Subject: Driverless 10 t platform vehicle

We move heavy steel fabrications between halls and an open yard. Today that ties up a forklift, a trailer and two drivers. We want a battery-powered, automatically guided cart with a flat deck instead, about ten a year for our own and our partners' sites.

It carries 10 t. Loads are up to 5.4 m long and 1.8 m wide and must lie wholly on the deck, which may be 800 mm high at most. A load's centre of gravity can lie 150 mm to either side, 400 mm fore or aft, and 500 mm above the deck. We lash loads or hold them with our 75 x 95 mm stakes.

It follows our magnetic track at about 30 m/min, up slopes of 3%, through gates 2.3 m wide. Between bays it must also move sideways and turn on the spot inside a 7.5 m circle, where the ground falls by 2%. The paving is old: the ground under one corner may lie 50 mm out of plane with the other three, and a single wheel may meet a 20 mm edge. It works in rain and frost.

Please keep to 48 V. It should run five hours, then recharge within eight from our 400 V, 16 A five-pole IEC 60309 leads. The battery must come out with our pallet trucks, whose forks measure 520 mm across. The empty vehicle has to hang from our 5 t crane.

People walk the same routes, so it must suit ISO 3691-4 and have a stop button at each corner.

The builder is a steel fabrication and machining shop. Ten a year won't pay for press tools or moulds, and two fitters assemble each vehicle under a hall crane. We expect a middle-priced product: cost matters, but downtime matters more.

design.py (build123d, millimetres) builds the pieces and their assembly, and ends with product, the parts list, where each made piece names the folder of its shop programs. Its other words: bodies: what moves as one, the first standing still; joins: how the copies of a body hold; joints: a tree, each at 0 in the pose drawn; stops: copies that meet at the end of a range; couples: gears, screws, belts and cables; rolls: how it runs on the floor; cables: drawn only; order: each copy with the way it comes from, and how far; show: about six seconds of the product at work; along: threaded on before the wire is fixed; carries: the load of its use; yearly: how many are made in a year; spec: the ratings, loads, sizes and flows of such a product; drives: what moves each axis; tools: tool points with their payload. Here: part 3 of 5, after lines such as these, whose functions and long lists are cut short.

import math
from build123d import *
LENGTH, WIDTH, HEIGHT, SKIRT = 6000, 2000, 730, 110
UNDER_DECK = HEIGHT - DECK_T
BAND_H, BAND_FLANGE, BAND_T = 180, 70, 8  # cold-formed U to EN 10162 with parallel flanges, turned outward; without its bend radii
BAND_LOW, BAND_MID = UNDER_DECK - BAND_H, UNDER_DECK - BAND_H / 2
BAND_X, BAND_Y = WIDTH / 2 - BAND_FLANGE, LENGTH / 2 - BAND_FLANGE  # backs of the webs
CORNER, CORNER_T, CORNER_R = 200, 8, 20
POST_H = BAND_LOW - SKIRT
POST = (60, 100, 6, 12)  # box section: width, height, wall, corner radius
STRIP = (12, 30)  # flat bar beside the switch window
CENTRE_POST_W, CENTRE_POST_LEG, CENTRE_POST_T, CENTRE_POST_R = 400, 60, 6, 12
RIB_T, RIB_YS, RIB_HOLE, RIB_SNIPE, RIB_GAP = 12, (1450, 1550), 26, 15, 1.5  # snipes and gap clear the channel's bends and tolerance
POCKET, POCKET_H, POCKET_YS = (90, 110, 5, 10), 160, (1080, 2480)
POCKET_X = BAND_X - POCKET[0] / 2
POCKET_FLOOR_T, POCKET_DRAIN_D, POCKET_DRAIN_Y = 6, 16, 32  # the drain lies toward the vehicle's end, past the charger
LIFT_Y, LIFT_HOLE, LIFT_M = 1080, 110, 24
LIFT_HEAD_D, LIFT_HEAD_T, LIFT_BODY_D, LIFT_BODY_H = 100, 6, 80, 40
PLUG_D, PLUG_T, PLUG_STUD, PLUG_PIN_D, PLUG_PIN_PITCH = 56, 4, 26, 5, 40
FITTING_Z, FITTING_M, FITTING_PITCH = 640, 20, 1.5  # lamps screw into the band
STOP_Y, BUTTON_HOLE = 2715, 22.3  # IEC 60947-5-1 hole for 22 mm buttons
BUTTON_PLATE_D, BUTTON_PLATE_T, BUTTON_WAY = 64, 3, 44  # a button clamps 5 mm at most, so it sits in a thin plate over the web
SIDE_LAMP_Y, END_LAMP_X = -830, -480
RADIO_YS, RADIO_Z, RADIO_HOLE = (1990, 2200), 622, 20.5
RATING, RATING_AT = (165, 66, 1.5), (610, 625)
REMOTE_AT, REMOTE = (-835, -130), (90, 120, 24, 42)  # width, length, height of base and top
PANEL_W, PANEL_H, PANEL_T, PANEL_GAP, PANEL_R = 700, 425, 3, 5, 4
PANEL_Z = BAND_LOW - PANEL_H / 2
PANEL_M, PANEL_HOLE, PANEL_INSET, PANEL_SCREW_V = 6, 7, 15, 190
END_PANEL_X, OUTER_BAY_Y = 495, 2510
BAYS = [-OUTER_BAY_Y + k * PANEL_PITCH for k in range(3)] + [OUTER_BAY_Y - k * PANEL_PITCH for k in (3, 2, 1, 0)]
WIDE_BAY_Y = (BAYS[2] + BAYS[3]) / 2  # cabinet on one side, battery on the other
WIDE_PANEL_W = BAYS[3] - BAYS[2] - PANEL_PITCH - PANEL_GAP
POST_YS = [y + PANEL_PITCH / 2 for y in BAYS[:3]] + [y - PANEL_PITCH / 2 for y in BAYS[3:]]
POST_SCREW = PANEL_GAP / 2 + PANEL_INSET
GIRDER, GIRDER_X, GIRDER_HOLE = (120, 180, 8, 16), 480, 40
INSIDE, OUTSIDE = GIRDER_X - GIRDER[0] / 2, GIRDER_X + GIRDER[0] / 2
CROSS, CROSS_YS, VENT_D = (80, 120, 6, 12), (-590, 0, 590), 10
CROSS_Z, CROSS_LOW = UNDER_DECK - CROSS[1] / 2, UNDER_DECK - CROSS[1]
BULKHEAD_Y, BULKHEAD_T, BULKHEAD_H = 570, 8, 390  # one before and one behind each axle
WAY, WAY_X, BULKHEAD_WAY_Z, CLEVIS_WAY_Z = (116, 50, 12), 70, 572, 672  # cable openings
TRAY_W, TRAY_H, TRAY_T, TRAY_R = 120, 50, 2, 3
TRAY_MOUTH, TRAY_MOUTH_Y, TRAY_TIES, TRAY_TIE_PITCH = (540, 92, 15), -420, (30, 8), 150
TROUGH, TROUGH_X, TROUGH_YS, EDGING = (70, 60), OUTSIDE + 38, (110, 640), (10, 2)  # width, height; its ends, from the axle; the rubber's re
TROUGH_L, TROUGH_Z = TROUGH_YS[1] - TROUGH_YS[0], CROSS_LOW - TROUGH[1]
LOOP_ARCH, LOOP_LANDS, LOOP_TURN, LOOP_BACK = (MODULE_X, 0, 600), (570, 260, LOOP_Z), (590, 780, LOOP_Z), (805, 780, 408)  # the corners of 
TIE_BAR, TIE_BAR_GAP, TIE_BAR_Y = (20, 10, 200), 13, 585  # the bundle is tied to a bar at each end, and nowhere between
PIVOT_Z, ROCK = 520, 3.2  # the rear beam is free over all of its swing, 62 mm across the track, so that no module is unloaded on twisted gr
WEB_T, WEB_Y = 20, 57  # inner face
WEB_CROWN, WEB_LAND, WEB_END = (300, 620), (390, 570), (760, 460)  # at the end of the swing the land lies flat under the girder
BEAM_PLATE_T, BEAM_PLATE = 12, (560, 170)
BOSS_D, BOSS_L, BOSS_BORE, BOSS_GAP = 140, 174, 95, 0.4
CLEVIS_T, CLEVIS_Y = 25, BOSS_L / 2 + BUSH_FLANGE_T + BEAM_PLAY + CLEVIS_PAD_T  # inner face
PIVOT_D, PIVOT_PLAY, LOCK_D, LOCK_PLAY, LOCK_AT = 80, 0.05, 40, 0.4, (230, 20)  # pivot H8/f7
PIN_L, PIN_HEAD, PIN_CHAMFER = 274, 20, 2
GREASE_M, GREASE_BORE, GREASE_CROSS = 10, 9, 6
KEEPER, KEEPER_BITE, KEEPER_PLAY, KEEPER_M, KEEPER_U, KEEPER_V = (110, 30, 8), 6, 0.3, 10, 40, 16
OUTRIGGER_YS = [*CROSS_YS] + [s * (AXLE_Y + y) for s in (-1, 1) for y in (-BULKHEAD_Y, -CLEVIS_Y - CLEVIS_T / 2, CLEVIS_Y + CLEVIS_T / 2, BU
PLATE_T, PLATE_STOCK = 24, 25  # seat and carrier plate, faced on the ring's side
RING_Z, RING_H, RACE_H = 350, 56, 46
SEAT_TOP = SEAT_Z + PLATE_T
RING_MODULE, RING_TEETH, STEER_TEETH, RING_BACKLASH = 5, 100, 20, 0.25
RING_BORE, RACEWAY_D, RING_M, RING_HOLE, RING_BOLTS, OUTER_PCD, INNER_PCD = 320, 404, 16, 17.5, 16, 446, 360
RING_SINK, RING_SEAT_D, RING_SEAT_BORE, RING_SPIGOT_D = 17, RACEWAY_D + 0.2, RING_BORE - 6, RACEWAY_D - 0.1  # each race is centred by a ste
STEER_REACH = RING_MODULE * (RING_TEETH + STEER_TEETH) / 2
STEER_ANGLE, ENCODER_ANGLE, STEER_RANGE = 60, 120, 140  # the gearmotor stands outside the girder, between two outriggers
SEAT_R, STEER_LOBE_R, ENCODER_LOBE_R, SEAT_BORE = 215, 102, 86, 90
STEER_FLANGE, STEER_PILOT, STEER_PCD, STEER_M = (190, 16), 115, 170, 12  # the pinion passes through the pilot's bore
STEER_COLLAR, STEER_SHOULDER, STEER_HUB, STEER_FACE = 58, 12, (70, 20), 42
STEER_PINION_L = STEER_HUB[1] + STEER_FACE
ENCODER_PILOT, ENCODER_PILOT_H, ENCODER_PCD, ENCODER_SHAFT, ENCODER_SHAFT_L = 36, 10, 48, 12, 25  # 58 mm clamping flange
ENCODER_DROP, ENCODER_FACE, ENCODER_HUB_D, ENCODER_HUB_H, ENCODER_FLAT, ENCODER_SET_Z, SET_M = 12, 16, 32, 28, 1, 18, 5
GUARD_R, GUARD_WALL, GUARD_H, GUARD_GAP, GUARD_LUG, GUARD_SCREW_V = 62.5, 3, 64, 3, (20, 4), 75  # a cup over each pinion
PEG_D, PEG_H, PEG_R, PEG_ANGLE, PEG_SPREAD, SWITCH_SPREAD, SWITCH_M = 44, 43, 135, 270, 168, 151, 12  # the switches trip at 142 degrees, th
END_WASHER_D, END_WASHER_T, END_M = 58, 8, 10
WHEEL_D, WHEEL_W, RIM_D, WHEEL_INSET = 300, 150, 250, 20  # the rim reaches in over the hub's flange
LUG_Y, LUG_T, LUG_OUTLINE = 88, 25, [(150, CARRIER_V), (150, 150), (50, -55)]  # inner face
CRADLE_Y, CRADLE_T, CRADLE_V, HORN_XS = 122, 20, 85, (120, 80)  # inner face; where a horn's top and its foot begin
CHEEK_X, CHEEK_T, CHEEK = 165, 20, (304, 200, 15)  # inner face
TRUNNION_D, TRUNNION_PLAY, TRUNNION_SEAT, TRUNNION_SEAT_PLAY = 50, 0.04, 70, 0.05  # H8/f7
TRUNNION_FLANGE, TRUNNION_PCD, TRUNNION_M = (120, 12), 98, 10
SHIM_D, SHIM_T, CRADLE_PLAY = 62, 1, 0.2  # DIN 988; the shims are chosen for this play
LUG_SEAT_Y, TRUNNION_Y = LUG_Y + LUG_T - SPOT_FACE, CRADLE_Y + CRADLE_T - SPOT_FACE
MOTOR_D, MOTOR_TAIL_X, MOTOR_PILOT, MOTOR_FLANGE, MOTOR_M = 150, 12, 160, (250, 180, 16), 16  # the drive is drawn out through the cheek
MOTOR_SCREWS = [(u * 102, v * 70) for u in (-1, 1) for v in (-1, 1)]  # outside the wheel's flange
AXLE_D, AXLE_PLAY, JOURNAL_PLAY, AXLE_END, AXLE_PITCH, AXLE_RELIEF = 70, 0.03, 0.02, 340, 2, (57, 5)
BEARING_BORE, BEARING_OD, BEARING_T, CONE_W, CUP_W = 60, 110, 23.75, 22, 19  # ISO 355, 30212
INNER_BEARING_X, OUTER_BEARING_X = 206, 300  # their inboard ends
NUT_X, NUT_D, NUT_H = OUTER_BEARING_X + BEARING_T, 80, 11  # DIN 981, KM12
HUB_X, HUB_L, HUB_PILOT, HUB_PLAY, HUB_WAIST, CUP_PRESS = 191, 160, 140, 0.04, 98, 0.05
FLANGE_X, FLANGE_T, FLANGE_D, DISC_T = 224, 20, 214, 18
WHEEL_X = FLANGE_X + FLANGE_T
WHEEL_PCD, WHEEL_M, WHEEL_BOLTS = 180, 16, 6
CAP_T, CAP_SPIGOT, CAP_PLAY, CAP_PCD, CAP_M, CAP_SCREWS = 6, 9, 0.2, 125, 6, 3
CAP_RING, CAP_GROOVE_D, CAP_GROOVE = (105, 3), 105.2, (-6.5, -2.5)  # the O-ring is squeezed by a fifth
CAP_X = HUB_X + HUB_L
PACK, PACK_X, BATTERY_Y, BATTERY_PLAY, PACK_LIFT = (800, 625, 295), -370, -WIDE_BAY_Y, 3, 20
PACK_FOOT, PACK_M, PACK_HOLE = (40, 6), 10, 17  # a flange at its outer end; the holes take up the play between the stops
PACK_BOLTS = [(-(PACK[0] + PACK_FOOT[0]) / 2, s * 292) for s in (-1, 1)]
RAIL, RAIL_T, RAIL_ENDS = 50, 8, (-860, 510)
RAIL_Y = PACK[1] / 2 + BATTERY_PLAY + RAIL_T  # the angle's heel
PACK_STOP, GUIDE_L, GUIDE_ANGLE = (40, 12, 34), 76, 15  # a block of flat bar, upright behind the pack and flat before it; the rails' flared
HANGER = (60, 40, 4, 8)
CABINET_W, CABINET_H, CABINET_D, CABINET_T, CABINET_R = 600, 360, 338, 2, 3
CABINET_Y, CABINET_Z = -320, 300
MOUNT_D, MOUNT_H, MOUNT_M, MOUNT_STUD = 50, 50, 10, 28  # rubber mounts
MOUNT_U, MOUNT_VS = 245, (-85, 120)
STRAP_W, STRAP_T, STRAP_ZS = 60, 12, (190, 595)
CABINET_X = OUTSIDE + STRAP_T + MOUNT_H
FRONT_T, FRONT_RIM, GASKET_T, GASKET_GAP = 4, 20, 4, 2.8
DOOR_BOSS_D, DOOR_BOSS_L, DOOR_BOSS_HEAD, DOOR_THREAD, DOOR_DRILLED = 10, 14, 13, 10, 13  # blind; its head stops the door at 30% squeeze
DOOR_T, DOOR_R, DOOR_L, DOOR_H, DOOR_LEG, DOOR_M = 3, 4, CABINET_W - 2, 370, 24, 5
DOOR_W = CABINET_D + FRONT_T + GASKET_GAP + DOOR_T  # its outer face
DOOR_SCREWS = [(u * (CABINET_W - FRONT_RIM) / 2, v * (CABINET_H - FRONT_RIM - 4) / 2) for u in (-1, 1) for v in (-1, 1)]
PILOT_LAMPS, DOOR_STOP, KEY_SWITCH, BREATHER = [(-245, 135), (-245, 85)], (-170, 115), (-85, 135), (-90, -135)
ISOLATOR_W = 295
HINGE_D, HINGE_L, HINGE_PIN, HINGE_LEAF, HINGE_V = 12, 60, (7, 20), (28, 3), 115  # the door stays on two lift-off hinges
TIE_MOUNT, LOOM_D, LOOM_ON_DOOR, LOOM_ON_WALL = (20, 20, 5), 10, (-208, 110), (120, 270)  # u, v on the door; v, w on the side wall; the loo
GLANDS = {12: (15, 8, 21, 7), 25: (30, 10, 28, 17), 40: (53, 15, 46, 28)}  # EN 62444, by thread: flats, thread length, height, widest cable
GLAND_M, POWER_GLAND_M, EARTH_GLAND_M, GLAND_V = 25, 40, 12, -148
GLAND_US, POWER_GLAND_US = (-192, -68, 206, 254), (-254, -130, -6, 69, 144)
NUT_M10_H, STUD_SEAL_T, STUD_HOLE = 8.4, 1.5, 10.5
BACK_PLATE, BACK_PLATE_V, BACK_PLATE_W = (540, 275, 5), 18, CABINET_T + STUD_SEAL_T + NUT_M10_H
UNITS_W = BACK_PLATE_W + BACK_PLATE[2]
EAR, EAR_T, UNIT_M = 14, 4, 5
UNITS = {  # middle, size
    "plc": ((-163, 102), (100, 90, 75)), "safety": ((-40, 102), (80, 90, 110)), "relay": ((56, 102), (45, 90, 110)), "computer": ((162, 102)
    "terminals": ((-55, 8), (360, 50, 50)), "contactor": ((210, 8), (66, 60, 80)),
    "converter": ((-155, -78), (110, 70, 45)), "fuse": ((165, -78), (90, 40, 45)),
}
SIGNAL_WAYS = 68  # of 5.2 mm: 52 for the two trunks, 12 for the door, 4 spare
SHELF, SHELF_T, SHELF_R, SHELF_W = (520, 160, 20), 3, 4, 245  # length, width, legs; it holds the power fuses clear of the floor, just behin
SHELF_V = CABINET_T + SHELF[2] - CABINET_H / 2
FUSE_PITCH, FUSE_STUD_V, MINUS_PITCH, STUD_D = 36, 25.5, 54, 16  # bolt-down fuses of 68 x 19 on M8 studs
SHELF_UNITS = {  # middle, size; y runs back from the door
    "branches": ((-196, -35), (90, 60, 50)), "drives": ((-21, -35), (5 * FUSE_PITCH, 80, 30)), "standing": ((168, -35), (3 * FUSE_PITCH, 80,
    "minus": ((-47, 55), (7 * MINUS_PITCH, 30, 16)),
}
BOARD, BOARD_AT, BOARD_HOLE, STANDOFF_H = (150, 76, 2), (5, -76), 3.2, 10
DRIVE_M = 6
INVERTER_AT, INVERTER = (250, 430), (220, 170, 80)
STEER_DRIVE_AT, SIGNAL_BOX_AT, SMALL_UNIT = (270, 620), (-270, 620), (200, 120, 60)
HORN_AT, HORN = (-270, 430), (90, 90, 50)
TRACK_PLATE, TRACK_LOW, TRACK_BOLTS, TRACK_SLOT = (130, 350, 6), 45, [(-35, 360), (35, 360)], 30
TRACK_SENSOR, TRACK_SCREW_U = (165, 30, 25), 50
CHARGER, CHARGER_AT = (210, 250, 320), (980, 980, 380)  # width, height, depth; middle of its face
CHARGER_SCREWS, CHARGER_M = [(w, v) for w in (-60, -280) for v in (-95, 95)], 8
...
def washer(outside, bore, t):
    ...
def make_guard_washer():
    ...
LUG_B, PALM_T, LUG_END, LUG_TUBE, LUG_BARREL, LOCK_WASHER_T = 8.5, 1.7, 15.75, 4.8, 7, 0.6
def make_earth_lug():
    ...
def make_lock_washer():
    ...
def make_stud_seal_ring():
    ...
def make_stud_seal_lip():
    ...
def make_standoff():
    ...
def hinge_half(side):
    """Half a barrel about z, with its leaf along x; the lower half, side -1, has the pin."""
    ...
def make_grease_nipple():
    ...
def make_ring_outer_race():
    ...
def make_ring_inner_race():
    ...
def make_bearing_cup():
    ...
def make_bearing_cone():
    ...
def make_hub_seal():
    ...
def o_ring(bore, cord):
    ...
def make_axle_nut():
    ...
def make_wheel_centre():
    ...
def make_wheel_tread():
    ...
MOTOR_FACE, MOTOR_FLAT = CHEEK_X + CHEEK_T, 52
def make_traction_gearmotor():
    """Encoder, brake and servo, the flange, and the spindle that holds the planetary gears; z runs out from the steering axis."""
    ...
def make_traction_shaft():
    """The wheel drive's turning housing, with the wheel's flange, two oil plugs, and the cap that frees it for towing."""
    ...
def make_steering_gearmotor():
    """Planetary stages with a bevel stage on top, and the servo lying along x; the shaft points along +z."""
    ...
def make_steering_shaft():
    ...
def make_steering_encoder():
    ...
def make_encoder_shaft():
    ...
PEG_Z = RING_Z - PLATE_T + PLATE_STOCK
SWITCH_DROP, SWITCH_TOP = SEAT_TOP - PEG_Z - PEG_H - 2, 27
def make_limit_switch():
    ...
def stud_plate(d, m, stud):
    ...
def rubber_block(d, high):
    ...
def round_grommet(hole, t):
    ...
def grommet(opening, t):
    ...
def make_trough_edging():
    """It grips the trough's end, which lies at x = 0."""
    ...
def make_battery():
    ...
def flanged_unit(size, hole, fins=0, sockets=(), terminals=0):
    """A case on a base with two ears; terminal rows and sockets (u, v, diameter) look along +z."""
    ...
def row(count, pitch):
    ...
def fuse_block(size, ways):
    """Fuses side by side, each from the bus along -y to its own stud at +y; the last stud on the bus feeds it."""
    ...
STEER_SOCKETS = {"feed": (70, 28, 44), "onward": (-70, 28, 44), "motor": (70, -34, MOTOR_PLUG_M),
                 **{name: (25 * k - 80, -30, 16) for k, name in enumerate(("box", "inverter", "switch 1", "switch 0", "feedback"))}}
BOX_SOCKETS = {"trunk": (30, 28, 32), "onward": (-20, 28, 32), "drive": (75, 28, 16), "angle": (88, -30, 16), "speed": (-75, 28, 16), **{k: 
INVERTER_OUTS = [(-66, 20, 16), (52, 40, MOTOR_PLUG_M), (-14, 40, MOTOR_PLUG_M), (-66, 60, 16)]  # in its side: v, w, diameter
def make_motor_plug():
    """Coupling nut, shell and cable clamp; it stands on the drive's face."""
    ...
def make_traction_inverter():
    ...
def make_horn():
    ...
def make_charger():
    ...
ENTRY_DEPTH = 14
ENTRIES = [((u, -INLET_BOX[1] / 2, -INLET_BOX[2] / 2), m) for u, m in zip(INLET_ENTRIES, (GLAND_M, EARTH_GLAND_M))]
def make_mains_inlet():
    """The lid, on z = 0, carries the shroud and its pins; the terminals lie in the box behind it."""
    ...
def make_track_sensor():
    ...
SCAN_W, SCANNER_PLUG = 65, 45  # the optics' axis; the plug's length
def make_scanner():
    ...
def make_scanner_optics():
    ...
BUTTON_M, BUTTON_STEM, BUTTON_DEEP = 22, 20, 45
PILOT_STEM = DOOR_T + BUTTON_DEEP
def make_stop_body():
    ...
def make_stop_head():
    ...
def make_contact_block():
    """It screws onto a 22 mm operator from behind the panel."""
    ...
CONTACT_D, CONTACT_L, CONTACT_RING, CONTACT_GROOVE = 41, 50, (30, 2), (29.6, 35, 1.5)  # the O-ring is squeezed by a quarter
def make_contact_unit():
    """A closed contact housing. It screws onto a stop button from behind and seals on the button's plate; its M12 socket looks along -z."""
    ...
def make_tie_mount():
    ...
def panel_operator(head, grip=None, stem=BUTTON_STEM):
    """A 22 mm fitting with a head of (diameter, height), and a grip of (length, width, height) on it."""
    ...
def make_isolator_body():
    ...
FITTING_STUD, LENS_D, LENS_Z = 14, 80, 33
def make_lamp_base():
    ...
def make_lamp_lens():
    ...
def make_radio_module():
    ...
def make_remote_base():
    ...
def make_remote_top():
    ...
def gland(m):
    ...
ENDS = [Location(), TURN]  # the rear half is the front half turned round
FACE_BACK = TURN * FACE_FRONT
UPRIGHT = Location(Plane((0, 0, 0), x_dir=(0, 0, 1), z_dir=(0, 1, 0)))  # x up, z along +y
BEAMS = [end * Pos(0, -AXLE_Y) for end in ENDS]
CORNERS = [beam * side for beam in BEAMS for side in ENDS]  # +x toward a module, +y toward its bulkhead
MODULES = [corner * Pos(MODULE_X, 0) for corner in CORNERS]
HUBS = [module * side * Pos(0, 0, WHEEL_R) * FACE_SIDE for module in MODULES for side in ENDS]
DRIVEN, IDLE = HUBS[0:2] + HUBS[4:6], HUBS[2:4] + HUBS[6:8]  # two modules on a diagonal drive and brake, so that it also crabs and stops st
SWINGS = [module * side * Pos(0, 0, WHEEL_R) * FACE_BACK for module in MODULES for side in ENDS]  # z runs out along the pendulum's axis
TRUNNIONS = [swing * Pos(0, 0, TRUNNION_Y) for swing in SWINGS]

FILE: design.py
STEERERS = [module * Pos(*STEER_AT, SEAT_TOP) * Rot(0, 0, STEER_ANGLE) * FLIP for module in MODULES]
STEER_SHAFTS = [place * Rot(0, 0, STEER_ANGLE - mesh_angle(STEER_ANGLE, RING_TEETH, STEER_TEETH)) for place in STEERERS]
ENCODERS = [module * Pos(*ENCODER_AT, SEAT_TOP) * FLIP for module in MODULES]
ENCODER_SHAFTS = [place * Rot(0, 0, -mesh_angle(ENCODER_ANGLE, RING_TEETH, STEER_TEETH)) for place in ENCODERS]
GUARDS = [module * Rot(0, 0, angle) * Pos(STEER_REACH, 0, SEAT_TOP - PLATE_STOCK) for module in MODULES for angle in (STEER_ANGLE, ENCODER_ANGLE)]
SHAFT_ENDS = [p * Pos(0, 0, STEER_SHOULDER + STEER_PINION_L) for p in STEER_SHAFTS]
BEARINGS = [hub * place for hub in IDLE for place in (Pos(0, 0, INNER_BEARING_X + BEARING_T) * FLIP, Pos(0, 0, OUTER_BEARING_X))]
CLEVISES = [corner * Pos(0, CLEVIS_Y + CLEVIS_T, PIVOT_Z) for corner in CORNERS]
PIVOTS = [clevis * FACE_BACK for clevis in CLEVISES[::2]]
LOCK_PINS = [PIVOTS[0] * Pos(*at) for at in LOCKS]
KEEPERS = ([hub * Pos(0, KEEPER_BITE - AXLE_D / 2, CHEEK_X) * FLIP for hub in IDLE]
           + [pin * Pos(0, PIVOT_D / 2 - KEEPER_BITE) for pin in PIVOTS] + [pin * Pos(0, LOCK_D / 2 - KEEPER_BITE) for pin in LOCK_PINS])
BULKHEADS = [corner * Pos(0, BULKHEAD_Y - BULKHEAD_T / 2) * FACE_FRONT for corner in CORNERS]  # the face toward the axle
INVERTER_SIDES = [[bulkhead * Pos(INVERTER_AT[0] + INVERTER[0] / 2, INVERTER_AT[1] + v, w) * Rot(0, 90, 0) for v, w, d in INVERTER_OUTS] for bulkhead in BULKHEADS[::2]]
MOTOR_PLUGS = ([bulkhead * Pos(*STEER_DRIVE_AT) * Pos(*STEER_SOCKETS["motor"][:2], SMALL_UNIT[2]) for bulkhead in BULKHEADS]
               + [place for side in INVERTER_SIDES for place in side[1:3]])
CORNER_POSTS = [[end * Pos(hand * (WIDTH - CORNER) / 2, (CORNER - LENGTH) / 2, SKIRT) for end in ENDS] for hand in (1, -1)]
SIDE_POSTS = [(0, POST_YS[k]) for k in (0, 1, 4, 5, 6)] + [(1, y) for y in POST_YS]
LIFTS = [Pos(x, y, UNDER_DECK) for x in (GIRDER_X, -GIRDER_X) for y in (-LIFT_Y, LIFT_Y)]
GIRDER_WAYS = [end * Pos(x + s * (GIRDER[0] - GIRDER[2]) / 2 - GIRDER[2] / 2, y, FITTING_Z) * FACE_SIDE
               for end in ENDS for x, y in ((GIRDER_X, -STOP_Y), (-GIRDER_X, -STOP_Y), (GIRDER_X, SIDE_LAMP_Y)) for s in (-1, 1)]
TRAYS = [Pos(s * WAY_X, 0, CROSS_LOW - TRAY_H) * Rot(0, 0, 90) for s in (1, -1)]
TROUGHS = [corner * Pos(TROUGH_X, sum(TROUGH_YS) / 2, TROUGH_Z) * Rot(0, 0, 90) for corner in CORNERS[::2]]
TROUGH_ENDS = [trough * end * Pos(TROUGH_L / 2, 0) for trough in TROUGHS for end in ENDS]
TIE_BARS = ([module * Pos(-TIE_BAR_GAP - TIE_BAR[0] / 2, 0, PEG_Z + TIE_BAR[1] / 2) * FACE_FRONT for module in MODULES[::2]]
            + [corner * Pos(LOOP_BACK[0] + TIE_BAR_GAP + TIE_BAR[1] / 2, TIE_BAR_Y, CROSS_LOW - TIE_BAR[2] / 2) * Rot(0, 0, 90) for corner in CORNERS[::2]])
POCKETS = [end * Pos(POCKET_X, s * y, UNDER_DECK - POCKET_H) * ENDS[s < 0] for end in ENDS for y in POCKET_YS for s in (-1, 1)]
BAND_SIDES = [end * Pos(BAND_X + BAND_T, 0) * FACE_SIDE for end in ENDS]  # the webs' outer faces
BAND_ENDS = [end * Pos(0, -BAND_Y - BAND_T) * FACE_FRONT for end in ENDS]
NOSES = [end * Pos(0, -LENGTH / 2) * FACE_FRONT for end in ENDS]
HOODS = [end * Pos(0, -LENGTH / 2 - SPACER[2]) for end in ENDS]
CABINET = Pos(CABINET_X, CABINET_Y, CABINET_Z) * FACE_SIDE
DOOR = CABINET * Pos(0, 0, DOOR_W)
SHELF_TOP = CABINET * Pos(0, SHELF_V, SHELF_W) * Rot(-90, 0, 0)
HINGES = [Pos((DOOR * Pos(-(CABINET_W + HINGE_D) / 2, s * HINGE_V, HINGE_D / 2)).position) for s in (-1, 1)]
GLAND_PLACES, POWER_GLAND_PLACES = [[CABINET * Pos(u, GLAND_V) for u in us] for us in (GLAND_US, POWER_GLAND_US)]
ISOLATOR = CABINET * Pos(-CABINET_W / 2, 0, ISOLATOR_W) * Rot(0, -90, 0)
TIE_MOUNTS = [DOOR * Pos(*LOOM_ON_DOOR, -DOOR_T) * FLIP, CABINET * Pos(CABINET_T - CABINET_W / 2, *LOOM_ON_WALL) * Rot(0, 90, 0) * Rot(0, 0, 90)]
STOPS = [side * Pos(s * STOP_Y, FITTING_Z, BUTTON_PLATE_T) for side in BAND_SIDES for s in (-1, 1)]
LAMPS = [side * Pos(SIDE_LAMP_Y, FITTING_Z) for side in BAND_SIDES] + [end * Pos(END_LAMP_X, FITTING_Z) for end in BAND_ENDS]
RADIOS = [side * Pos(y, RADIO_Z) for side in BAND_SIDES for y in RADIO_YS]
CHARGER_SIDE = Pos(CHARGER_AT) * Pos(0, CHARGER[0] / 2 + BRACKET_T)
INLET = Pos(INLET_AT) * FACE_SIDE
INLET_BACK = INLET * Pos(0, 0, -INLET_BOX[2] - BRACKET_T)
INLET_GLANDS = [INLET * Pos(at) * Rot(90, 0, 0) for at, m in ENTRIES]
EARTH_POINT = INLET_BACK * Pos(*EARTH_AT, BRACKET_T) * Rot(0, 0, -90)
BATTERY = Pos(PACK_X, BATTERY_Y, SKIRT + RAIL_T)
RAIL_SIDES = [Pos(0, BATTERY_Y, SKIRT + RAIL / 2) * side for side in (FLIP, Location())]  # +y toward a rail
STOP_LANE, STOP_X = RAIL_Y - RAIL_T - PACK_STOP[2] / 2, (PACK[0] + PACK_STOP[1]) / 2 + BATTERY_PLAY
PACK_STOPS = [BATTERY * place for s in (-1, 1) for place in (
    Pos(STOP_X, s * STOP_LANE, PACK_STOP[0] / 2) * UPRIGHT,
    Pos(-PACK[0] / 2 - PACK_FOOT[0] - BATTERY_PLAY - PACK_STOP[0] / 2, s * STOP_LANE, PACK_STOP[1] / 2) * FACE_FRONT)]
GUIDES = [side * Pos(RAIL_ENDS[0], RAIL_Y - RAIL_T / 2) * Rot(0, 0, -90 - GUIDE_ANGLE) * FACE_FRONT for side in RAIL_SIDES]


def bay(side, y):
    return ENDS[side] * Pos(WIDTH / 2, y, PANEL_Z) * FACE_SIDE


PANELS = {
    "Plain panel": [nose * Pos(s * END_PANEL_X, PANEL_Z) for nose in NOSES for s in (-1, 1)] + [bay(0, BAYS[k]) for k in (0, 3)] + [bay(1, BAYS[k]) for k in (0, 2, 3, 4, 6)],
    "Louvred panel": [bay(side, BAYS[k]) for side in (0, 1) for k in (1, 5)],
    "Switch panel": [bay(0, BAYS[2])], "Charger panel": [bay(0, BAYS[4])], "Inlet panel": [bay(0, BAYS[6])], "Battery panel": [bay(1, WIDE_BAY_Y)],
}


def pattern(places, points, z=0, turn=Location()):
    return [place * Pos(*point, z) * turn for place in places for point in points]


def on(places, z=0, turn=Location()):
    return pattern(places, [(0, 0)], z, turn)


def set_out(piece, places):
    return [place * piece for place in places]


if __name__ == "__main__":
    ring_bolt, m5_screw, m6_screw, cover_screw = cap_screw(RING_M, 50), button_screw(UNIT_M, 10), cap_screw(DRIVE_M, 12), button_screw(CAP_M, 16)
    door_nut = hex_nut(BUTTON_M, 27, 5)
    assembly = Compound(children=[
        Pos(0, 0, UNDER_DECK) * make_deck(),  # Deck-1
        *set_out(make_girder(), [end * Pos(GIRDER_X, 0, BAND_MID) * FACE_FRONT for end in ENDS]),  # Girder
        *set_out(make_side_channel(), [end * Pos(BAND_X, 0, BAND_MID) * UPRIGHT for end in ENDS]),  # Side channel
        *set_out(make_button_plate(), on(STOPS, -BUTTON_PLATE_T)),  # Button plate
        *set_out(make_end_channel(), [end * Rot(0, 0, -90) * Pos(BAND_Y, 0, BAND_MID) * UPRIGHT for end in ENDS]),  # End channel
        *set_out(make_left_corner_post(), CORNER_POSTS[0]),  # Left corner post
        *set_out(make_right_corner_post(), CORNER_POSTS[1]),  # Right corner post
        *set_out(make_jacking_pad(), CORNER_POSTS[0] + CORNER_POSTS[1]),  # Jacking pad
        *set_out(make_centre_post(), [end * Pos(0, -LENGTH / 2, SKIRT + POST_H / 2) * UPRIGHT for end in ENDS]),  # Centre post
        *set_out(make_side_post(), [ENDS[side] * Pos((WIDTH - POST[0]) / 2, y, SKIRT) for side, y in SIDE_POSTS]),  # Side post
        Pos((WIDTH - POST[0]) / 2, POST_YS[3], SKIRT) * make_cabinet_post(),  # Cabinet post-1

        Pos((WIDTH - STRIP[0]) / 2, POST_YS[2] - POST_SCREW, SKIRT) * make_window_strip(),  # Window strip-1
        *set_out(make_cross_member(), [Pos(0, y, CROSS_Z) * FACE_SIDE for y in CROSS_YS]),  # Cross member
        *set_out(make_outrigger(), [end * Pos((OUTSIDE + BAND_X) / 2, y, CROSS_Z) * FACE_SIDE for end in ENDS for y in OUTRIGGER_YS]),  # Outrigger
        *set_out(make_stake_pocket(), POCKETS),  # Stake pocket
        *set_out(make_pocket_floor(), on(POCKETS, -POCKET_FLOOR_T)),  # Pocket floor
        *set_out(make_lashing_rib(), [end * Pos(BAND_X + BAND_T, s * y + RIB_T / 2, BAND_LOW + BAND_T) * FACE_FRONT for end in ENDS for y in RIB_YS for s in (-1, 1)]),  # Lashing rib
        *set_out(make_lifting_boss(), LIFTS),  # Lifting boss
        *set_out(make_lifting_plug(), on(LIFTS, LIFT_HEAD_T)),  # Lifting plug
        *set_out(make_clevis_plate(), on(CLEVISES, 0, FACE_FRONT)),  # Clevis plate
        *set_out(make_clevis_pad(), on(on(CLEVISES, 0, FACE_FRONT), CLEVIS_T)),  # Clevis pad
        *set_out(make_bulkhead(), pattern(BULKHEADS, [(0, UNDER_DECK)], -BULKHEAD_T)),  # Bulkhead
        *set_out(make_cable_tray(), TRAYS),  # Cable tray
        *set_out(make_loop_trough(), TROUGHS),  # Loop trough
        *set_out(make_tie_bar(), TIE_BARS),  # Tie bar
        *set_out(make_battery_hanger(), [Pos(x, BATTERY_Y + s * (RAIL_Y + HANGER[1] / 2), SKIRT) for x in (GIRDER_X, -GIRDER_X) for s in (-1, 1)]),  # Battery hanger
        Pos(RAIL_MID, BATTERY_Y - RAIL_Y, SKIRT) * FACE_SIDE * make_front_battery_rail(),  # Front battery rail-1
        Pos(RAIL_MID, BATTERY_Y + RAIL_Y, SKIRT) * TURN * FACE_SIDE * make_rear_battery_rail(),  # Rear battery rail-1
        *set_out(make_battery_stop(), PACK_STOPS),  # Battery stop
        *set_out(make_battery_guide(), GUIDES),  # Battery guide
        *set_out(make_cabinet_strap(), pattern([CABINET], [(-MOUNT_U, 0), (MOUNT_U, 0)], -MOUNT_H - STRAP_T)),  # Cabinet strap
        CHARGER_SIDE * FACE_FRONT * make_charger_bracket(),  # Charger bracket-1
        INLET_BACK * make_inlet_bracket(),  # Inlet bracket-1
        BAND_ENDS[0] * Pos(*RATING_AT) * make_rating_plate(),  # Rating plate-1
        *set_out(make_plain_panel(), PANELS["Plain panel"]),  # Plain panel
        *set_out(make_louvred_panel(), PANELS["Louvred panel"]),  # Louvred panel
        *set_out(make_switch_panel(), PANELS["Switch panel"]),  # Switch panel
        *set_out(make_charger_panel(), PANELS["Charger panel"]),  # Charger panel
        *set_out(make_inlet_panel(), PANELS["Inlet panel"]),  # Inlet panel
        *set_out(make_battery_panel(), PANELS["Battery panel"]),  # Battery panel
        *set_out(button_screw(PANEL_M, 10), [p for name, places in PANELS.items() for p in pattern(places, panel_screws(WIDE_PANEL_W if name == "Battery panel" else PANEL_W), PANEL_T)]),  # Panel screw
        *set_out(make_beam_web(), [corner * Pos(0, WEB_Y + WEB_T, PIVOT_Z) * FACE_FRONT for corner in CORNERS]),  # Beam web
        *set_out(make_beam_plate(), on(BEAMS, WEB_CROWN[1])),  # Beam plate
        *set_out(make_beam_floor(), on(BEAMS, SEAT_TOP - BEAM_PLATE_T)),  # Beam floor
        *set_out(make_module_seat(), on(MODULES, SEAT_TOP - PLATE_STOCK)),  # Module seat
        *set_out(make_pivot_boss(), pattern(BEAMS, [(0, BOSS_L / 2)], PIVOT_Z, FACE_FRONT)),  # Pivot boss
        *set_out(make_pivot_bush(), pattern(CORNERS, [(0, BOSS_L / 2)], PIVOT_Z, FACE_BACK)),  # Pivot bush
        *set_out(make_pivot_pin(), PIVOTS),  # Pivot pin
        *set_out(make_grease_nipple(), on(PIVOTS, PIN_HEAD) + on(TRUNNIONS, TRUNNION_FLANGE[1]) + pattern(MODULES, [RING_PORT], SEAT_TOP)),  # Grease nipple
        *set_out(make_lock_pin(), LOCK_PINS),  # Lock pin
        *set_out(make_keeper(), KEEPERS),  # Keeper
        *set_out(hex_bolt(KEEPER_M, 25), pattern(KEEPERS, [(-KEEPER_U, KEEPER_V), (KEEPER_U, KEEPER_V)], KEEPER[2])),  # Keeper bolt
        *set_out(make_ring_inner_race(), on(MODULES, RING_Z)),  # Ring inner race
        *set_out(make_ring_outer_race(), on(MODULES, RING_Z)),  # Ring outer race
        *set_out(ring_bolt, pattern(MODULES, INNER_BOLTS, SEAT_TOP)),  # Seat bolt
        *set_out(ring_bolt, pattern(MODULES, OUTER_BOLTS, RING_Z + RACE_H - RING_SINK)),  # Ring bolt
        *set_out(make_stop_peg(), pattern(MODULES, [CARRIER_PEG], PEG_Z) + pattern(MODULES, SEAT_PEGS, SEAT_TOP - PLATE_STOCK, FLIP)),  # Stop peg
        *set_out(ring_bolt, pattern(MODULES, [CARRIER_PEG], RING_Z - PLATE_T, FLIP) + pattern(MODULES, SEAT_PEGS, SEAT_TOP)),  # Peg bolt
        *set_out(make_limit_switch(), pattern(MODULES, SWITCHES, SEAT_TOP)),  # Limit switch
        *set_out(make_steering_gearmotor(), STEERERS),  # Steering gearmotor
        *set_out(cap_screw(STEER_M, 35), pattern(STEERERS, STEER_SCREWS, -STEER_FLANGE[1], FLIP)),  # Steering motor screw
        *set_out(make_steering_shaft(), STEER_SHAFTS),  # Steering shaft
        *set_out(make_steering_pinion(), on(STEER_SHAFTS, STEER_SHOULDER)),  # Steering pinion
        *set_out(make_end_washer(), SHAFT_ENDS),  # End washer
        *set_out(make_end_screw(), on(SHAFT_ENDS, END_WASHER_T)),  # End screw
        *set_out(make_steering_encoder(), ENCODERS),  # Steering encoder
        *set_out(button_screw(4, 30), pattern(ENCODERS, ENCODER_SCREWS, PLATE_STOCK)),  # Encoder screw
        *set_out(make_encoder_shaft(), ENCODER_SHAFTS),  # Encoder shaft
        *set_out(make_encoder_pinion(), on(ENCODER_SHAFTS, ENCODER_DROP)),  # Encoder pinion
        *set_out(make_set_screw(), pattern(ENCODER_SHAFTS, [(ENCODER_SHAFT / 2 - ENCODER_FLAT + 10, 0)], ENCODER_DROP + ENCODER_SET_Z, Rot(0, 90, 0))),  # Set screw
        *set_out(make_pinion_guard(), GUARDS),  # Pinion guard
        *set_out(make_guard_washer(), pattern(GUARDS, GUARD_SCREWS, -GUARD_LUG[1], FLIP)),  # Guard washer
        *set_out(cover_screw, pattern(GUARDS, GUARD_SCREWS, -GUARD_LUG[1] - WASHER_T, FLIP)),  # Guard screw
        *set_out(make_carrier_plate(), on(MODULES, RING_Z - PLATE_T)),  # Carrier plate
        *set_out(make_pendulum_lug(), on(SWINGS, LUG_Y)),  # Pendulum lug
        *set_out(make_pendulum_bush(), on(SWINGS, LUG_SEAT_Y)),  # Pendulum bush
        *set_out(make_cradle_side(), on(SWINGS, CRADLE_Y)),  # Cradle side
        *set_out(make_trunnion(), TRUNNIONS),  # Trunnion
        *set_out(washer(SHIM_D, TRUNNION_D, SHIM_T), on(TRUNNIONS, TRUNNION_SHOULDER - SHIM_T)),  # Trunnion shim
        *set_out(cap_screw(TRUNNION_M, 30), pattern(TRUNNIONS, TRUNNION_SCREWS, TRUNNION_FLANGE[1])),  # Trunnion screw
        *set_out(make_carrier_cheek(), on(IDLE, CHEEK_X)),  # Carrier cheek
        *set_out(make_axle(), IDLE[::2]),  # Axle
        *set_out(make_hub(), on(IDLE, HUB_X)),  # Hub
        *set_out(make_bearing_cup(), BEARINGS),  # Bearing cup
        *set_out(make_bearing_cone(), BEARINGS),  # Bearing cone
        *set_out(make_hub_seal(), on(IDLE, HUB_X)),  # Hub seal
        *set_out(make_axle_nut(), on(IDLE, NUT_X)),  # Axle nut
        *set_out(o_ring(*CAP_RING), on(IDLE, CAP_X + sum(CAP_GROOVE) / 2)),  # Cap O-ring
        *set_out(make_hub_cap(), on(IDLE, CAP_X)),  # Hub cap
        *set_out(cover_screw, pattern(IDLE, CAP_HOLES, CAP_X + CAP_T)),  # Cap screw
        *set_out(make_drive_cheek(), on(DRIVEN, CHEEK_X)),  # Drive cheek
        *set_out(make_traction_gearmotor(), DRIVEN),  # Traction gearmotor
        *set_out(make_traction_shaft(), DRIVEN),  # Traction shaft
        *set_out(cap_screw(MOTOR_M, 35), pattern(DRIVEN, MOTOR_SCREWS, MOTOR_FACE + MOTOR_FLANGE[2])),  # Traction motor screw
        *set_out(make_wheel_centre(), on(HUBS, WHEEL_X)),  # Wheel centre
        *set_out(make_wheel_tread(), on(HUBS, WHEEL_X - WHEEL_INSET)),  # Wheel tread
        *set_out(hex_bolt(WHEEL_M, 35), pattern(HUBS, WHEEL_HOLES, WHEEL_X + DISC_T)),  # Wheel bolt
        BATTERY * make_battery(),  # Battery-1
        *set_out(washer(PACK_WASHER_D, PACK_M + 0.5, PACK_WASHER_T), pattern([BATTERY], PACK_BOLTS, PACK_FOOT[1])),  # Battery washer
        *set_out(hex_bolt(PACK_M, 25), pattern([BATTERY], PACK_BOLTS, PACK_FOOT[1] + PACK_WASHER_T)),  # Battery bolt
        *set_out(stud_plate(MOUNT_D, MOUNT_M, MOUNT_STUD), pattern([CABINET], MOUNTS, -MOUNT_H) + pattern([CABINET], MOUNTS, 0, FLIP)),  # Mount plate
        *set_out(rubber_block(MOUNT_D, MOUNT_H - 5), pattern([CABINET], MOUNTS, -MOUNT_H)),  # Mount rubber
        *set_out(make_stud_seal_ring(), pattern([CABINET], MOUNTS, CABINET_T)),  # Stud seal ring
        *set_out(make_stud_seal_lip(), pattern([CABINET], MOUNTS, CABINET_T)),  # Stud seal lip
        *set_out(hex_nut(MOUNT_M, 16, NUT_M10_H), pattern([CABINET], MOUNTS, CABINET_T + STUD_SEAL_T) + pattern([CABINET], MOUNTS, UNITS_W)),  # Mount nut
        CABINET * Rot(0, 0, 90) * make_cabinet_shell(),  # Cabinet shell-1
        *set_out(make_cabinet_lid(), [CABINET * end * Pos(0, CABINET_H / 2, CABINET_T) * FACE_FRONT for end in ENDS]),  # Cabinet lid
        CABINET * Pos(0, 0, CABINET_D) * make_cabinet_front(),  # Cabinet front-1
        *set_out(make_door_boss(), pattern([CABINET], DOOR_SCREWS, CABINET_D + FRONT_T)),  # Door boss
        CABINET * Pos(0, 0, CABINET_D + FRONT_T) * make_door_gasket(),  # Door gasket-1
        DOOR * Rot(0, 180, 0) * make_cabinet_door(),  # Cabinet door-1
        *set_out(m5_screw, pattern([DOOR], DOOR_SCREWS)),  # Door screw
        *set_out(hinge_half(-1), on(HINGES, 0, TURN)),  # Hinge pin half
        *set_out(hinge_half(1), on(HINGES, 0, Rot(0, 0, -90))),  # Hinge socket half
        *set_out(gland(GLAND_M), on(GLAND_PLACES, 0, FLIP) + INLET_GLANDS[:1]),  # Gland
        *set_out(hex_nut(GLAND_M, 30, 3.5), on(GLAND_PLACES, CABINET_T)),  # Gland nut
        *set_out(gland(POWER_GLAND_M), on(POWER_GLAND_PLACES, 0, FLIP * Rot(0, 0, 90))),  # Power gland
        *set_out(hex_nut(POWER_GLAND_M, 46, 5), on(POWER_GLAND_PLACES, CABINET_T, Rot(0, 0, 90))),  # Power gland nut
        CABINET * Pos(0, 0, BACK_PLATE_W) * make_mounting_plate(),  # Mounting plate-1
        CABINET * Pos(*UNITS["plc"][0], UNITS_W) * flanged_unit(UNITS["plc"][1], 5.5, terminals=10),  # Vehicle controller-1
        CABINET * Pos(*UNITS["safety"][0], UNITS_W) * flanged_unit(UNITS["safety"][1], 5.5, terminals=8),  # Safety controller-1
        CABINET * Pos(*UNITS["relay"][0], UNITS_W) * flanged_unit(UNITS["relay"][1], 5.5, terminals=6),  # Brake relay-1
        CABINET * Pos(*UNITS["computer"][0], UNITS_W) * flanged_unit(UNITS["computer"][1], 5.5, fins=9),  # Navigation computer-1
        CABINET * Pos(*UNITS["terminals"][0], UNITS_W) * flanged_unit(UNITS["terminals"][1], 5.5, terminals=SIGNAL_WAYS),  # Terminal rail-1
        CABINET * Pos(*UNITS["contactor"][0], UNITS_W) * flanged_unit(UNITS["contactor"][1], 5.5, sockets=[(u, 0, 16) for u in (-18, 18)]),  # Main contactor-1
        CABINET * Pos(*UNITS["converter"][0], UNITS_W) * flanged_unit(UNITS["converter"][1], 5.5, fins=8),  # Converter-1
        CABINET * Pos(*UNITS["fuse"][0], UNITS_W) * flanged_unit(UNITS["fuse"][1], 5.5, sockets=[(u, 0, 16) for u in (-30, 5, 30)]),  # Main fuse-1
        *set_out(m5_screw, pattern([CABINET], UNIT_SCREWS, UNITS_W + EAR_T)),  # Unit screw
        SHELF_TOP * FLIP * make_power_shelf(),  # Power shelf-1
        SHELF_TOP * Pos(*SHELF_UNITS["branches"][0]) * flanged_unit(SHELF_UNITS["branches"][1], 5.5, terminals=10),  # Branch fuse block-1
        SHELF_TOP * Pos(*SHELF_UNITS["drives"][0]) * fuse_block(SHELF_UNITS["drives"][1], 4),  # Drive fuse block-1
        SHELF_TOP * Pos(*SHELF_UNITS["standing"][0]) * fuse_block(SHELF_UNITS["standing"][1], 2),  # Standing fuse block-1
        SHELF_TOP * Pos(*SHELF_UNITS["minus"][0]) * flanged_unit(SHELF_UNITS["minus"][1], 5.5, sockets=[(u, 0, STUD_D) for u in row(7, MINUS_PITCH)]),  # Minus bar-1
        *set_out(m5_screw, pattern([SHELF_TOP], SHELF_SCREWS, EAR_T)),  # Shelf screw
        *set_out(make_standoff(), pattern([CABINET], STANDOFFS, UNITS_W)),  # Standoff
        CABINET * Pos(*BOARD_AT, UNITS_W + STANDOFF_H) * make_output_board(),  # Output board-1
        *set_out(button_screw(3, 6), pattern([CABINET], STANDOFFS, UNITS_W + STANDOFF_H + BOARD[2])),  # Board screw
        ISOLATOR * panel_operator((48, 8), (46, 12, 22)),  # Isolator handle-1
        ISOLATOR * Pos(0, 0, -CABINET_T) * make_isolator_body(),  # Isolator body-1
        *set_out(panel_operator((29, 12), stem=PILOT_STEM), pattern([DOOR], PILOT_LAMPS)),  # Pilot lamp
        DOOR * Pos(*KEY_SWITCH) * panel_operator((30, 12), (30, 6, 20)),  # Key switch-1
        DOOR * Pos(*BREATHER) * panel_operator((30, 8)),  # Breather-1
        DOOR * Pos(*BREATHER, -DOOR_T) * FLIP * door_nut,  # Breather nut-1
        *set_out(door_nut, pattern([DOOR], PILOT_LAMPS, -DOOR_T, FLIP)),  # Pilot lamp nut
        *set_out(make_stop_body(), STOPS + pattern([DOOR], [DOOR_STOP])),  # Stop button body
        *set_out(make_stop_head(), STOPS + pattern([DOOR], [DOOR_STOP])),  # Stop button head
        *set_out(make_contact_unit(), on(STOPS, -BUTTON_PLATE_T)),  # Sealed contact unit
        *set_out(o_ring(*CONTACT_RING), on(STOPS, -BUTTON_PLATE_T - CONTACT_GROOVE[2] / 2)),  # Contact O-ring
        *set_out(make_contact_block(), pattern([DOOR], [DOOR_STOP, KEY_SWITCH], -DOOR_T)),  # Contact block
        *set_out(make_tie_mount(), TIE_MOUNTS),  # Tie mount
        *set_out(make_lamp_base(), LAMPS),  # Signal lamp base
        *set_out(make_lamp_lens(), on(LAMPS, LENS_Z)),  # Signal lamp lens
        *set_out(make_radio_module(), RADIOS),  # Radio module
        *set_out(hex_nut(FITTING_M, 24, 5), on(RADIOS + LAMPS[:2], -BAND_T, FLIP)),  # Fitting nut
        Pos(*REMOTE_AT, HEIGHT) * make_remote_base(),  # Remote control base-1
        Pos(*REMOTE_AT, HEIGHT + REMOTE[2]) * make_remote_top(),  # Remote control top-1
        *set_out(make_traction_inverter(), pattern(BULKHEADS[::2], [INVERTER_AT])),  # Traction inverter
        *set_out(flanged_unit(SMALL_UNIT, 6.6, sockets=STEER_SOCKETS.values()), pattern(BULKHEADS, [STEER_DRIVE_AT])),  # Steering drive
        *set_out(flanged_unit(SMALL_UNIT, 6.6, sockets=BOX_SOCKETS.values()), pattern(BULKHEADS, [SIGNAL_BOX_AT])),  # Signal box
        *set_out(make_motor_plug(), MOTOR_PLUGS),  # Motor plug
        *set_out(make_horn(), pattern(BULKHEADS[::2], [HORN_AT])),  # Horn
        *set_out(m6_screw, [p for k, b in enumerate(BULKHEADS) for p in pattern([b], SMALL_UNIT_TAPS + (INVERTER_TAPS + HORN_TAPS) * (k % 2 == 0), EAR_T)]),  # Drive screw
        *set_out(grommet(WAY, BULKHEAD_T), pattern(BULKHEADS, [(s * WAY_X, BULKHEAD_WAY_Z) for s in (-1, 1)], -BULKHEAD_T)),  # Bulkhead grommet
        *set_out(grommet(WAY, CLEVIS_T), pattern(on(CLEVISES, 0, FACE_FRONT), [(s * WAY_X, CLEVIS_WAY_Z - PIVOT_Z) for s in (-1, 1)])),  # Clevis grommet
        *set_out(grommet(TRAY_MOUTH, TRAY_T), pattern(TRAYS, [(TRAY_MOUTH_Y, 0)])),  # Tray edging
        *set_out(make_trough_edging(), TROUGH_ENDS),  # Trough edging
        *set_out(round_grommet(GIRDER_HOLE, GIRDER[2]), GIRDER_WAYS),  # Girder grommet
        *set_out(round_grommet(SEAT_BORE, PLATE_STOCK), on(MODULES[::2], SEAT_TOP - PLATE_STOCK)),  # Seat grommet
        *set_out(make_track_bracket(), pattern(BULKHEADS[1::2], [(0, TRACK_LOW)])),  # Track bracket
        *set_out(cap_screw(DRIVE_M, 16), pattern(BULKHEADS[1::2], TRACK_BOLTS, TRACK_PLATE[2])),  # Track bracket screw
        *set_out(make_track_sensor(), pattern(BULKHEADS[1::2], [(0, TRACK_LOW + TRACK_SENSOR[1] / 2)], TRACK_PLATE[2])),  # Track sensor
        *set_out(m6_screw, pattern(BULKHEADS[1::2], [(s * TRACK_SCREW_U, TRACK_LOW + TRACK_SENSOR[1] / 2) for s in (-1, 1)], 0, FLIP)),  # Track sensor screw
        Pos(CHARGER_AT) * FACE_SIDE * make_charger(),  # Charger-1
        *set_out(button_screw(CHARGER_M, 16), pattern([CHARGER_SIDE * FACE_FRONT], CHARGER_SCREWS, 0, FLIP)),  # Charger screw

        INLET * make_mains_inlet(),  # Mains inlet-1
        *set_out(button_screw(UNIT_M, 12), pattern([INLET_BACK], INLET_SCREWS, 0, FLIP)),  # Inlet screw
        INLET_GLANDS[1] * gland(EARTH_GLAND_M),  # Earth gland-1
        EARTH_POINT * make_lock_washer(),  # Lock washer-1
        EARTH_POINT * Pos(0, 0, LOCK_WASHER_T) * make_earth_lug(),  # Earth lug-1
        EARTH_POINT * Pos(0, 0, LOCK_WASHER_T + PALM_T) * m5_screw,  # Earth screw-1
        *set_out(make_scanner_spacer(), pattern(NOSES, [(0, SPACER_V)])),  # Scanner spacer
        *set_out(make_scanner(), pattern(NOSES, [(0, SCANNER_V)], SPACER[2])),  # Scanner
        *set_out(make_scanner_optics(), pattern(HOODS, [(0, -SCAN_W)], SCANNER_V - SCANNER[1] / 2)),  # Scanner optics
        *set_out(cap_screw(DRIVE_M, 30), pattern(NOSES, around((0, SPACER_V), SCANNER_SCREWS), -CENTRE_POST_T, FLIP)),  # Scanner screw
        *set_out(make_scanner_hood(), on(HOODS, DISH_FLOOR[1])),  # Scanner hood
        *set_out(button_screw(UNIT_M, 12), [hood * Pos(s * (SCANNER[0] / 2 + HOOD_PLAY + HOOD_WALL), -w, z) * Rot(0, s * 90, 0) for hood in HOODS for s in (-1, 1) for w, z in HOOD_SCREWS]),  # Hood screw
        *set_out(button_screw(UNIT_M, 20), pattern(HOODS, [(0, -CROWN_SCREW_W)], HOOD_TOP)),  # Crown screw
    ])


# ================================================================ pieces
FRAME_STEEL, SHEET_STEEL = "structural steel S355", "steel DC01"
GREY, BLUE, WHITE, BLACK = "#363c46 paint", "#0b3cc0 paint", "#e9eae6 paint", "#1c1d20 paint"


def made(names, material, finish, **more):
    return {name: {"folder": name.lower().replace(" ", "_"), "material": material, "finish": finish, **more} for name in names}


def bought(name, material, finish, grams, threads=None):
    return {"bought": name, "material": material, "finish": finish, "grams": grams, **({"threads": threads} if threads else {})}


def thread(male, d, pitch, z0, z1, points=((0, 0),)):
    return [{"male": male, "d": d, "pitch": pitch, "from": [x, y, z0], "to": [x, y, z1]} for x, y in points]


RING = "four-point ball slewing ring bearing 320 x 510 x 56, sealed, axial grease port, 100 teeth module 5"
TRACTION = "AC servo wheel drive 48 V 1.5 kW 1500 rpm IP67, sealed oil-filled planetary gearbox 42:1, taper roller wheel bearings 3800 kg, 16 Nm spring brake, safe encoder, towing release, potted motor lead"
STEERING = "AC servo slewing gearmotor 48 V 1.5 kW 3000 rpm IP65, bevel planetary gearbox 125:1, 1100 Nm, 25 kN radial, holding brake, encoder, potted motor lead"
ENCODER = "safe absolute multiturn rotary encoder 58 mm, 24 V, two channels, CANopen Safety, PL d, IP67"
TAPER = "taper roller bearing 30212, 60 x 110 x 23.75"
WHEEL = "drive wheel 300 x 150, polyurethane 93 Shore A on a steel centre, 3800 kg"
STOP = "emergency stop button 22 mm, 40 mm head, twist release, with yellow collar, IP67"
MOUNT = "rubber buffer mount 50 x 50 M10, two studs 28 mm"
SCANNER_UNIT = "outdoor safety laser scanner 275 deg, 24 V 7 W, fields switched over CANopen Safety, IP65"
LAMP, TRANSMITTER, ISOLATOR_UNIT = "LED signal lamp 24 V 3 W, IP67, stud M20", "safety radio remote control transmitter with two-channel enabling switch, PL d, and its own cells", "two-pole battery isolator switch 80 V 250 A"
STUD_SEAL = "bonded seal M10, 10.7 x 16 x 1.5, nitrile, 400 bar"
BUTTON_THREAD = thread(True, BUTTON_M, 1.5, -1, -BUTTON_STEM)
FITTING_THREAD = thread(True, FITTING_M, FITTING_PITCH, 0, -FITTING_STUD)

pieces = {
    **made(["Deck"], FRAME_STEEL, "#56647a paint"),
    **made(["Girder", "Side channel", "End channel", "Left corner post", "Right corner post", "Jacking pad", "Centre post", "Side post", "Cabinet post", "Window strip", "Cross member", "Outrigger",
            "Stake pocket", "Lashing rib", "Clevis plate", "Bulkhead", "Battery hanger", "Front battery rail", "Rear battery rail", "Cabinet strap", "Charger bracket", "Inlet bracket",
            "Button plate", "Tie bar", "Pocket floor", "Clevis pad", "Battery stop", "Battery guide"], FRAME_STEEL, GREY),
    **made(["Lifting boss"], FRAME_STEEL, GREY, threads=thread(False, LIFT_M, 3, LIFT_HEAD_T, -LIFT_BODY_H)),
    **made(["Lifting plug"], "free-cutting steel 11SMnPb30", "zinc steel", threads=thread(True, LIFT_M, 3, -PLUG_RELIEF[1], -PLUG_STUD)),
    **made(["Cable tray", "Loop trough"], SHEET_STEEL, GREY),
    **made(["Rating plate"], "aluminium 5052-H32", "#5a5e66 paint"),
    **made(PANELS, SHEET_STEEL, BLUE),
    **made(["Beam web", "Beam plate", "Beam floor", "Module seat", "Pivot boss", "Carrier plate", "Pendulum lug", "Cradle side", "Carrier cheek", "Drive cheek",
            "Track bracket", "Scanner spacer"], FRAME_STEEL, BLACK),
    **made(["Keeper", "Hub cap"], FRAME_STEEL, "zinc steel"),
    **made(["Stop peg", "End washer"], "steel C45", "zinc steel"),
    **made(["Hub"], "ductile iron", BLACK),
    **made(["Pivot bush", "Pendulum bush"], "phosphor bronze", "bronze"),
    **made(["Pivot pin", "Lock pin", "Trunnion", "Axle"], "alloy steel 42CrMo4", "blackened steel"),
    **made(["Steering pinion"], "case-hardening steel 16MnCr5", "blackened steel"),
    **made(["Encoder pinion"], "steel C45", "blackened steel"),
    **made(["Pinion guard"], "PA12", "dark grey plastic"),
    **made(["Scanner hood"], "PA12", "#f7e214 paint", inside="black paint"),
    **made(["Cabinet shell", "Cabinet lid", "Cabinet front", "Cabinet door", "Power shelf"], SHEET_STEEL, WHITE),
    **made(["Door gasket"], "foam", "black rubber"),
    **made(["Door boss"], "mild steel S235", WHITE, threads=thread(False, DOOR_M, 0.8, GASKET_GAP, GASKET_GAP - DOOR_THREAD)),
    **made(["Mounting plate"], "mild steel S235", "zinc steel"),
    **made(["Output board"], "FR4", "green plastic"),
    **{name: {"bought": size} for size, names in {
        "ISO4762 M16x50": ["Seat bolt", "Ring bolt", "Peg bolt"], "ISO4762 M16x35": ["Traction motor screw"], "ISO4762 M12x35": ["Steering motor screw"], "ISO4762 M10x30": ["Trunnion screw"],
        "ISO4762 M6x30": ["Scanner screw"], "ISO4762 M6x16": ["Track bracket screw"], "ISO4762 M6x12": ["Drive screw", "Track sensor screw"],
        "ISO4017 M16x35": ["Wheel bolt"], "ISO4017 M10x25": ["Keeper bolt", "Battery bolt"],
        "ISO7380 M8x16": ["Charger screw"], "ISO7380 M6x16": ["Cap screw", "Guard screw"], "ISO7380 M6x10": ["Panel screw"], "ISO7380 M5x20": ["Crown screw"], "ISO7380 M5x12": ["Hood screw", "Inlet screw"],
        "ISO7380 M5x10": ["Door screw", "Unit screw", "Shelf screw", "Earth screw"], "ISO7380 M4x30": ["Encoder screw"], "ISO7380 M3x6": ["Board screw"],
        "ISO10642 M10x25": ["End screw"], "ISO4026 M5x10": ["Set screw"], "ISO4032 M10": ["Mount nut"], "ORING 105x3": ["Cap O-ring"], "ORING 30x2": ["Contact O-ring"]}.items() for name in names},
    "Guard washer": bought("large or penny washer ISO7093 M6, 18 x 1.6, zinc steel", "zinc steel", "zinc steel", 2.8),
    "Battery washer": bought("hardened clamping washer DIN 6340 M10, 28 x 4", "steel C45", "zinc steel", 16),
    "Trunnion shim": bought("shim ring 50 x 62 x 1, steel, DIN 988", "steel", "bright steel", 8.3),
    "Hinge pin half": bought("weld-on lift-off flag hinge 12 x 60, leaf with pin", "mild steel S235", WHITE, 48),
    "Hinge socket half": bought("weld-on lift-off flag hinge 12 x 60, leaf with socket", "mild steel S235", WHITE, 35),
    "Stud seal ring": bought(STUD_SEAL, "zinc steel", "zinc steel", 0.9),
    "Stud seal lip": bought(STUD_SEAL, "rubber", "black rubber", 0.07),
    "Earth lug": bought("bare ring terminal 4 mm2, M5", "copper, tinned", "tin", 1.5),
    "Lock washer": bought("toothed lock washer DIN 6797 A 5.3", "spring steel", "zinc steel", 0.3),
    "Standoff": bought("hexagon standoff M3 x 10, male and female", "brass", "brass", 2, thread(True, 3, 0.5, 0, -6) + thread(False, 3, 0.5, STANDOFF_H, STANDOFF_H - 6)),
    "Grease nipple": bought("grease nipple M10x1, DIN 71412 A, straight", "zinc steel", "zinc steel", 6.1, thread(True, GREASE_M, 1, 0, -5.5)),
    "Ring inner race": bought(RING, "bearing steel", "steel", 16500, thread(False, RING_M, 2, RING_H, RING_H - RACE_H, INNER_BOLTS)),
    "Ring outer race": bought(RING, "bearing steel", "blackened steel", 21500),
    "Bearing cup": bought(TAPER, "bearing steel 100Cr6", "ground steel", 290),
    "Bearing cone": bought(TAPER, "bearing steel 100Cr6", "ground steel", 590),
    "Hub seal": bought("rotary shaft seal 70 x 110 x 12, type A, nbr", "rubber", "black rubber", 120),
    "Axle nut": bought("self-locking shaft nut KMK12, M60 x 2", "steel", "zinc steel", 160, thread(False, BEARING_BORE, AXLE_PITCH, 0, NUT_H)),
    "Wheel centre": bought(WHEEL, "steel", "#2a2c30 paint", 13300),
    "Wheel tread": bought(WHEEL, "polyurethane", "#4a3426 plastic", 3950),
    "Traction gearmotor": bought(TRACTION, "steel", "#26282c paint", 28500),
    "Traction shaft": bought(TRACTION, "steel", "#26282c paint", 11600, thread(False, WHEEL_M, 2, WHEEL_X, FLANGE_X, WHEEL_HOLES)),
    "Steering gearmotor": bought(STEERING, "cast iron", "#26282c paint", 27000),
    "Steering shaft": bought(STEERING, "steel", "steel", 1600, thread(False, END_M, 1.5, STEER_SHOULDER + STEER_PINION_L - 1, STEER_SHOULDER + STEER_PINION_L - 23)),
    "Steering encoder": bought(ENCODER, "aluminium", "#2f5f9e paint", 420, thread(False, 4, 0.7, 0, -9, ENCODER_SCREWS)),
    "Encoder shaft": bought(ENCODER, "stainless steel", "stainless steel", 39),
    "Limit switch": bought("inductive proximity sensor M12 x 1, 24 V, 4 mm, IP67", "brass", "nickel", 35, thread(True, SWITCH_M, 1, 0, -SWITCH_DROP)),
    "Mount plate": bought(MOUNT, "steel", "zinc steel", 55, thread(True, MOUNT_M, 1.5, 0, -MOUNT_STUD)),
    "Mount rubber": bought(MOUNT, "rubber", "black rubber", 99),
    "Bulkhead grommet": bought("oblong rubber grommet 116 x 50 for 8 mm plate", "rubber EPDM", "black rubber", 24),
    "Clevis grommet": bought("oblong rubber grommet 116 x 50 for 25 mm plate", "rubber EPDM", "black rubber", 42),
    "Girder grommet": bought("rubber grommet for a 40 mm hole, 40 x 34, 8 mm panel", "rubber EPDM", "black rubber", 10),
    "Seat grommet": bought("rubber grommet for a 90 mm hole, 90 x 84, 25 mm plate", "rubber EPDM", "black rubber", 37),
    "Tray edging": bought("rubber edge strip for 2 mm sheet, cut to 1,240 mm", "rubber EPDM", "black rubber", 66),
    "Trough edging": bought("rubber edge strip for 2 mm sheet, cut to 185 mm", "rubber EPDM", "black rubber", 12),
    "Battery": bought("sealed LiFePO4 traction battery 51.2 V 420 Ah, 210 A, IP65, with protection board (BMS), thermistors, heater, 315 A fuse and 320 A connector", "steel", BLACK, 170000),
    "Charger": bought("on-board battery charger 400 V in, 58 V 70 A out, CANopen, with fuses and drive-off interlock, IP65", "aluminium", WHITE, 16000,
                      [{"male": False, "d": CHARGER_M, "pitch": 1.25, "from": [CHARGER[0] / 2, v, z], "to": [CHARGER[0] / 2 - 14, v, z]} for z, v in CHARGER_SCREWS]),
    "Mains inlet": bought("IEC 60309 wall-mounting inlet 400 V 16 A, 5 poles, with closed terminal box, IP44", "PA6", "#5a1512 plastic", 420, thread(False, UNIT_M, 0.8, -INLET_BOX[2], 10 - INLET_BOX[2], INLET_SCREWS)
                          + [{"male": False, "d": m, "pitch": 1.5, "from": [u, v, w], "to": [u, v + ENTRY_DEPTH, w]} for (u, v, w), m in ENTRIES]),
    **{name: bought(f"cable gland M{m} x 1.5 with sealing ring, IP68, for cables of {least} to {GLANDS[m][3]} mm", "PA6", "grey plastic", grams, thread(True, m, 1.5, 0, -GLANDS[m][1]))
       for name, m, least, grams in (("Earth gland", EARTH_GLAND_M, 3.5, 4), ("Gland", GLAND_M, 9, 22), ("Power gland", POWER_GLAND_M, 19, 80))},
    "Gland nut": bought("hex lock nut M25x1.5, 30 across flats, 3.5 high", "brass", "nickel", 9, thread(False, GLAND_M, 1.5, 0, 3.5)),
    "Power gland nut": bought("hex lock nut M40x1.5, 46 across flats, 5 high", "brass", "nickel", 24, thread(False, POWER_GLAND_M, 1.5, 0, 5)),
    "Vehicle controller": bought("vehicle PLC 24 V 8 W, 2 x CANopen", "PC", "grey plastic", 550),
    "Safety controller": bought("safety controller 24 V 6 W, two channels, with CANopen Safety and monitoring of speed, direction and angle", "PC", "yellow plastic", 600),
    "Brake relay": bought("safety relay 24 V 3 W, two channels, four forcibly guided contacts 6 A, with feedback contact and varistors, PL e", "PA6", "yellow plastic", 350),
    "Navigation computer": bought("fanless navigation computer 24 V 15 W, with inertial sensor", "aluminium", "black paint", 900),
    "Terminal rail": bought("rail of 68 through terminals 2.5 mm2, 5.2 mm wide, 24 A", "PA6", "grey plastic", 700),
    "Branch fuse block": bought("block of 10 fuse terminals 8.2 mm wide with a 0 V bus, 24 V, fuses 1 to 6.3 A", "PA6", "grey plastic", 220),
    "Drive fuse block": bought("fuse holder 80 V 250 A with bus bar, four bolt-down fuses 125 A, M8 studs with caps for lugs to 70 mm2", "PA6", "black plastic", 750),
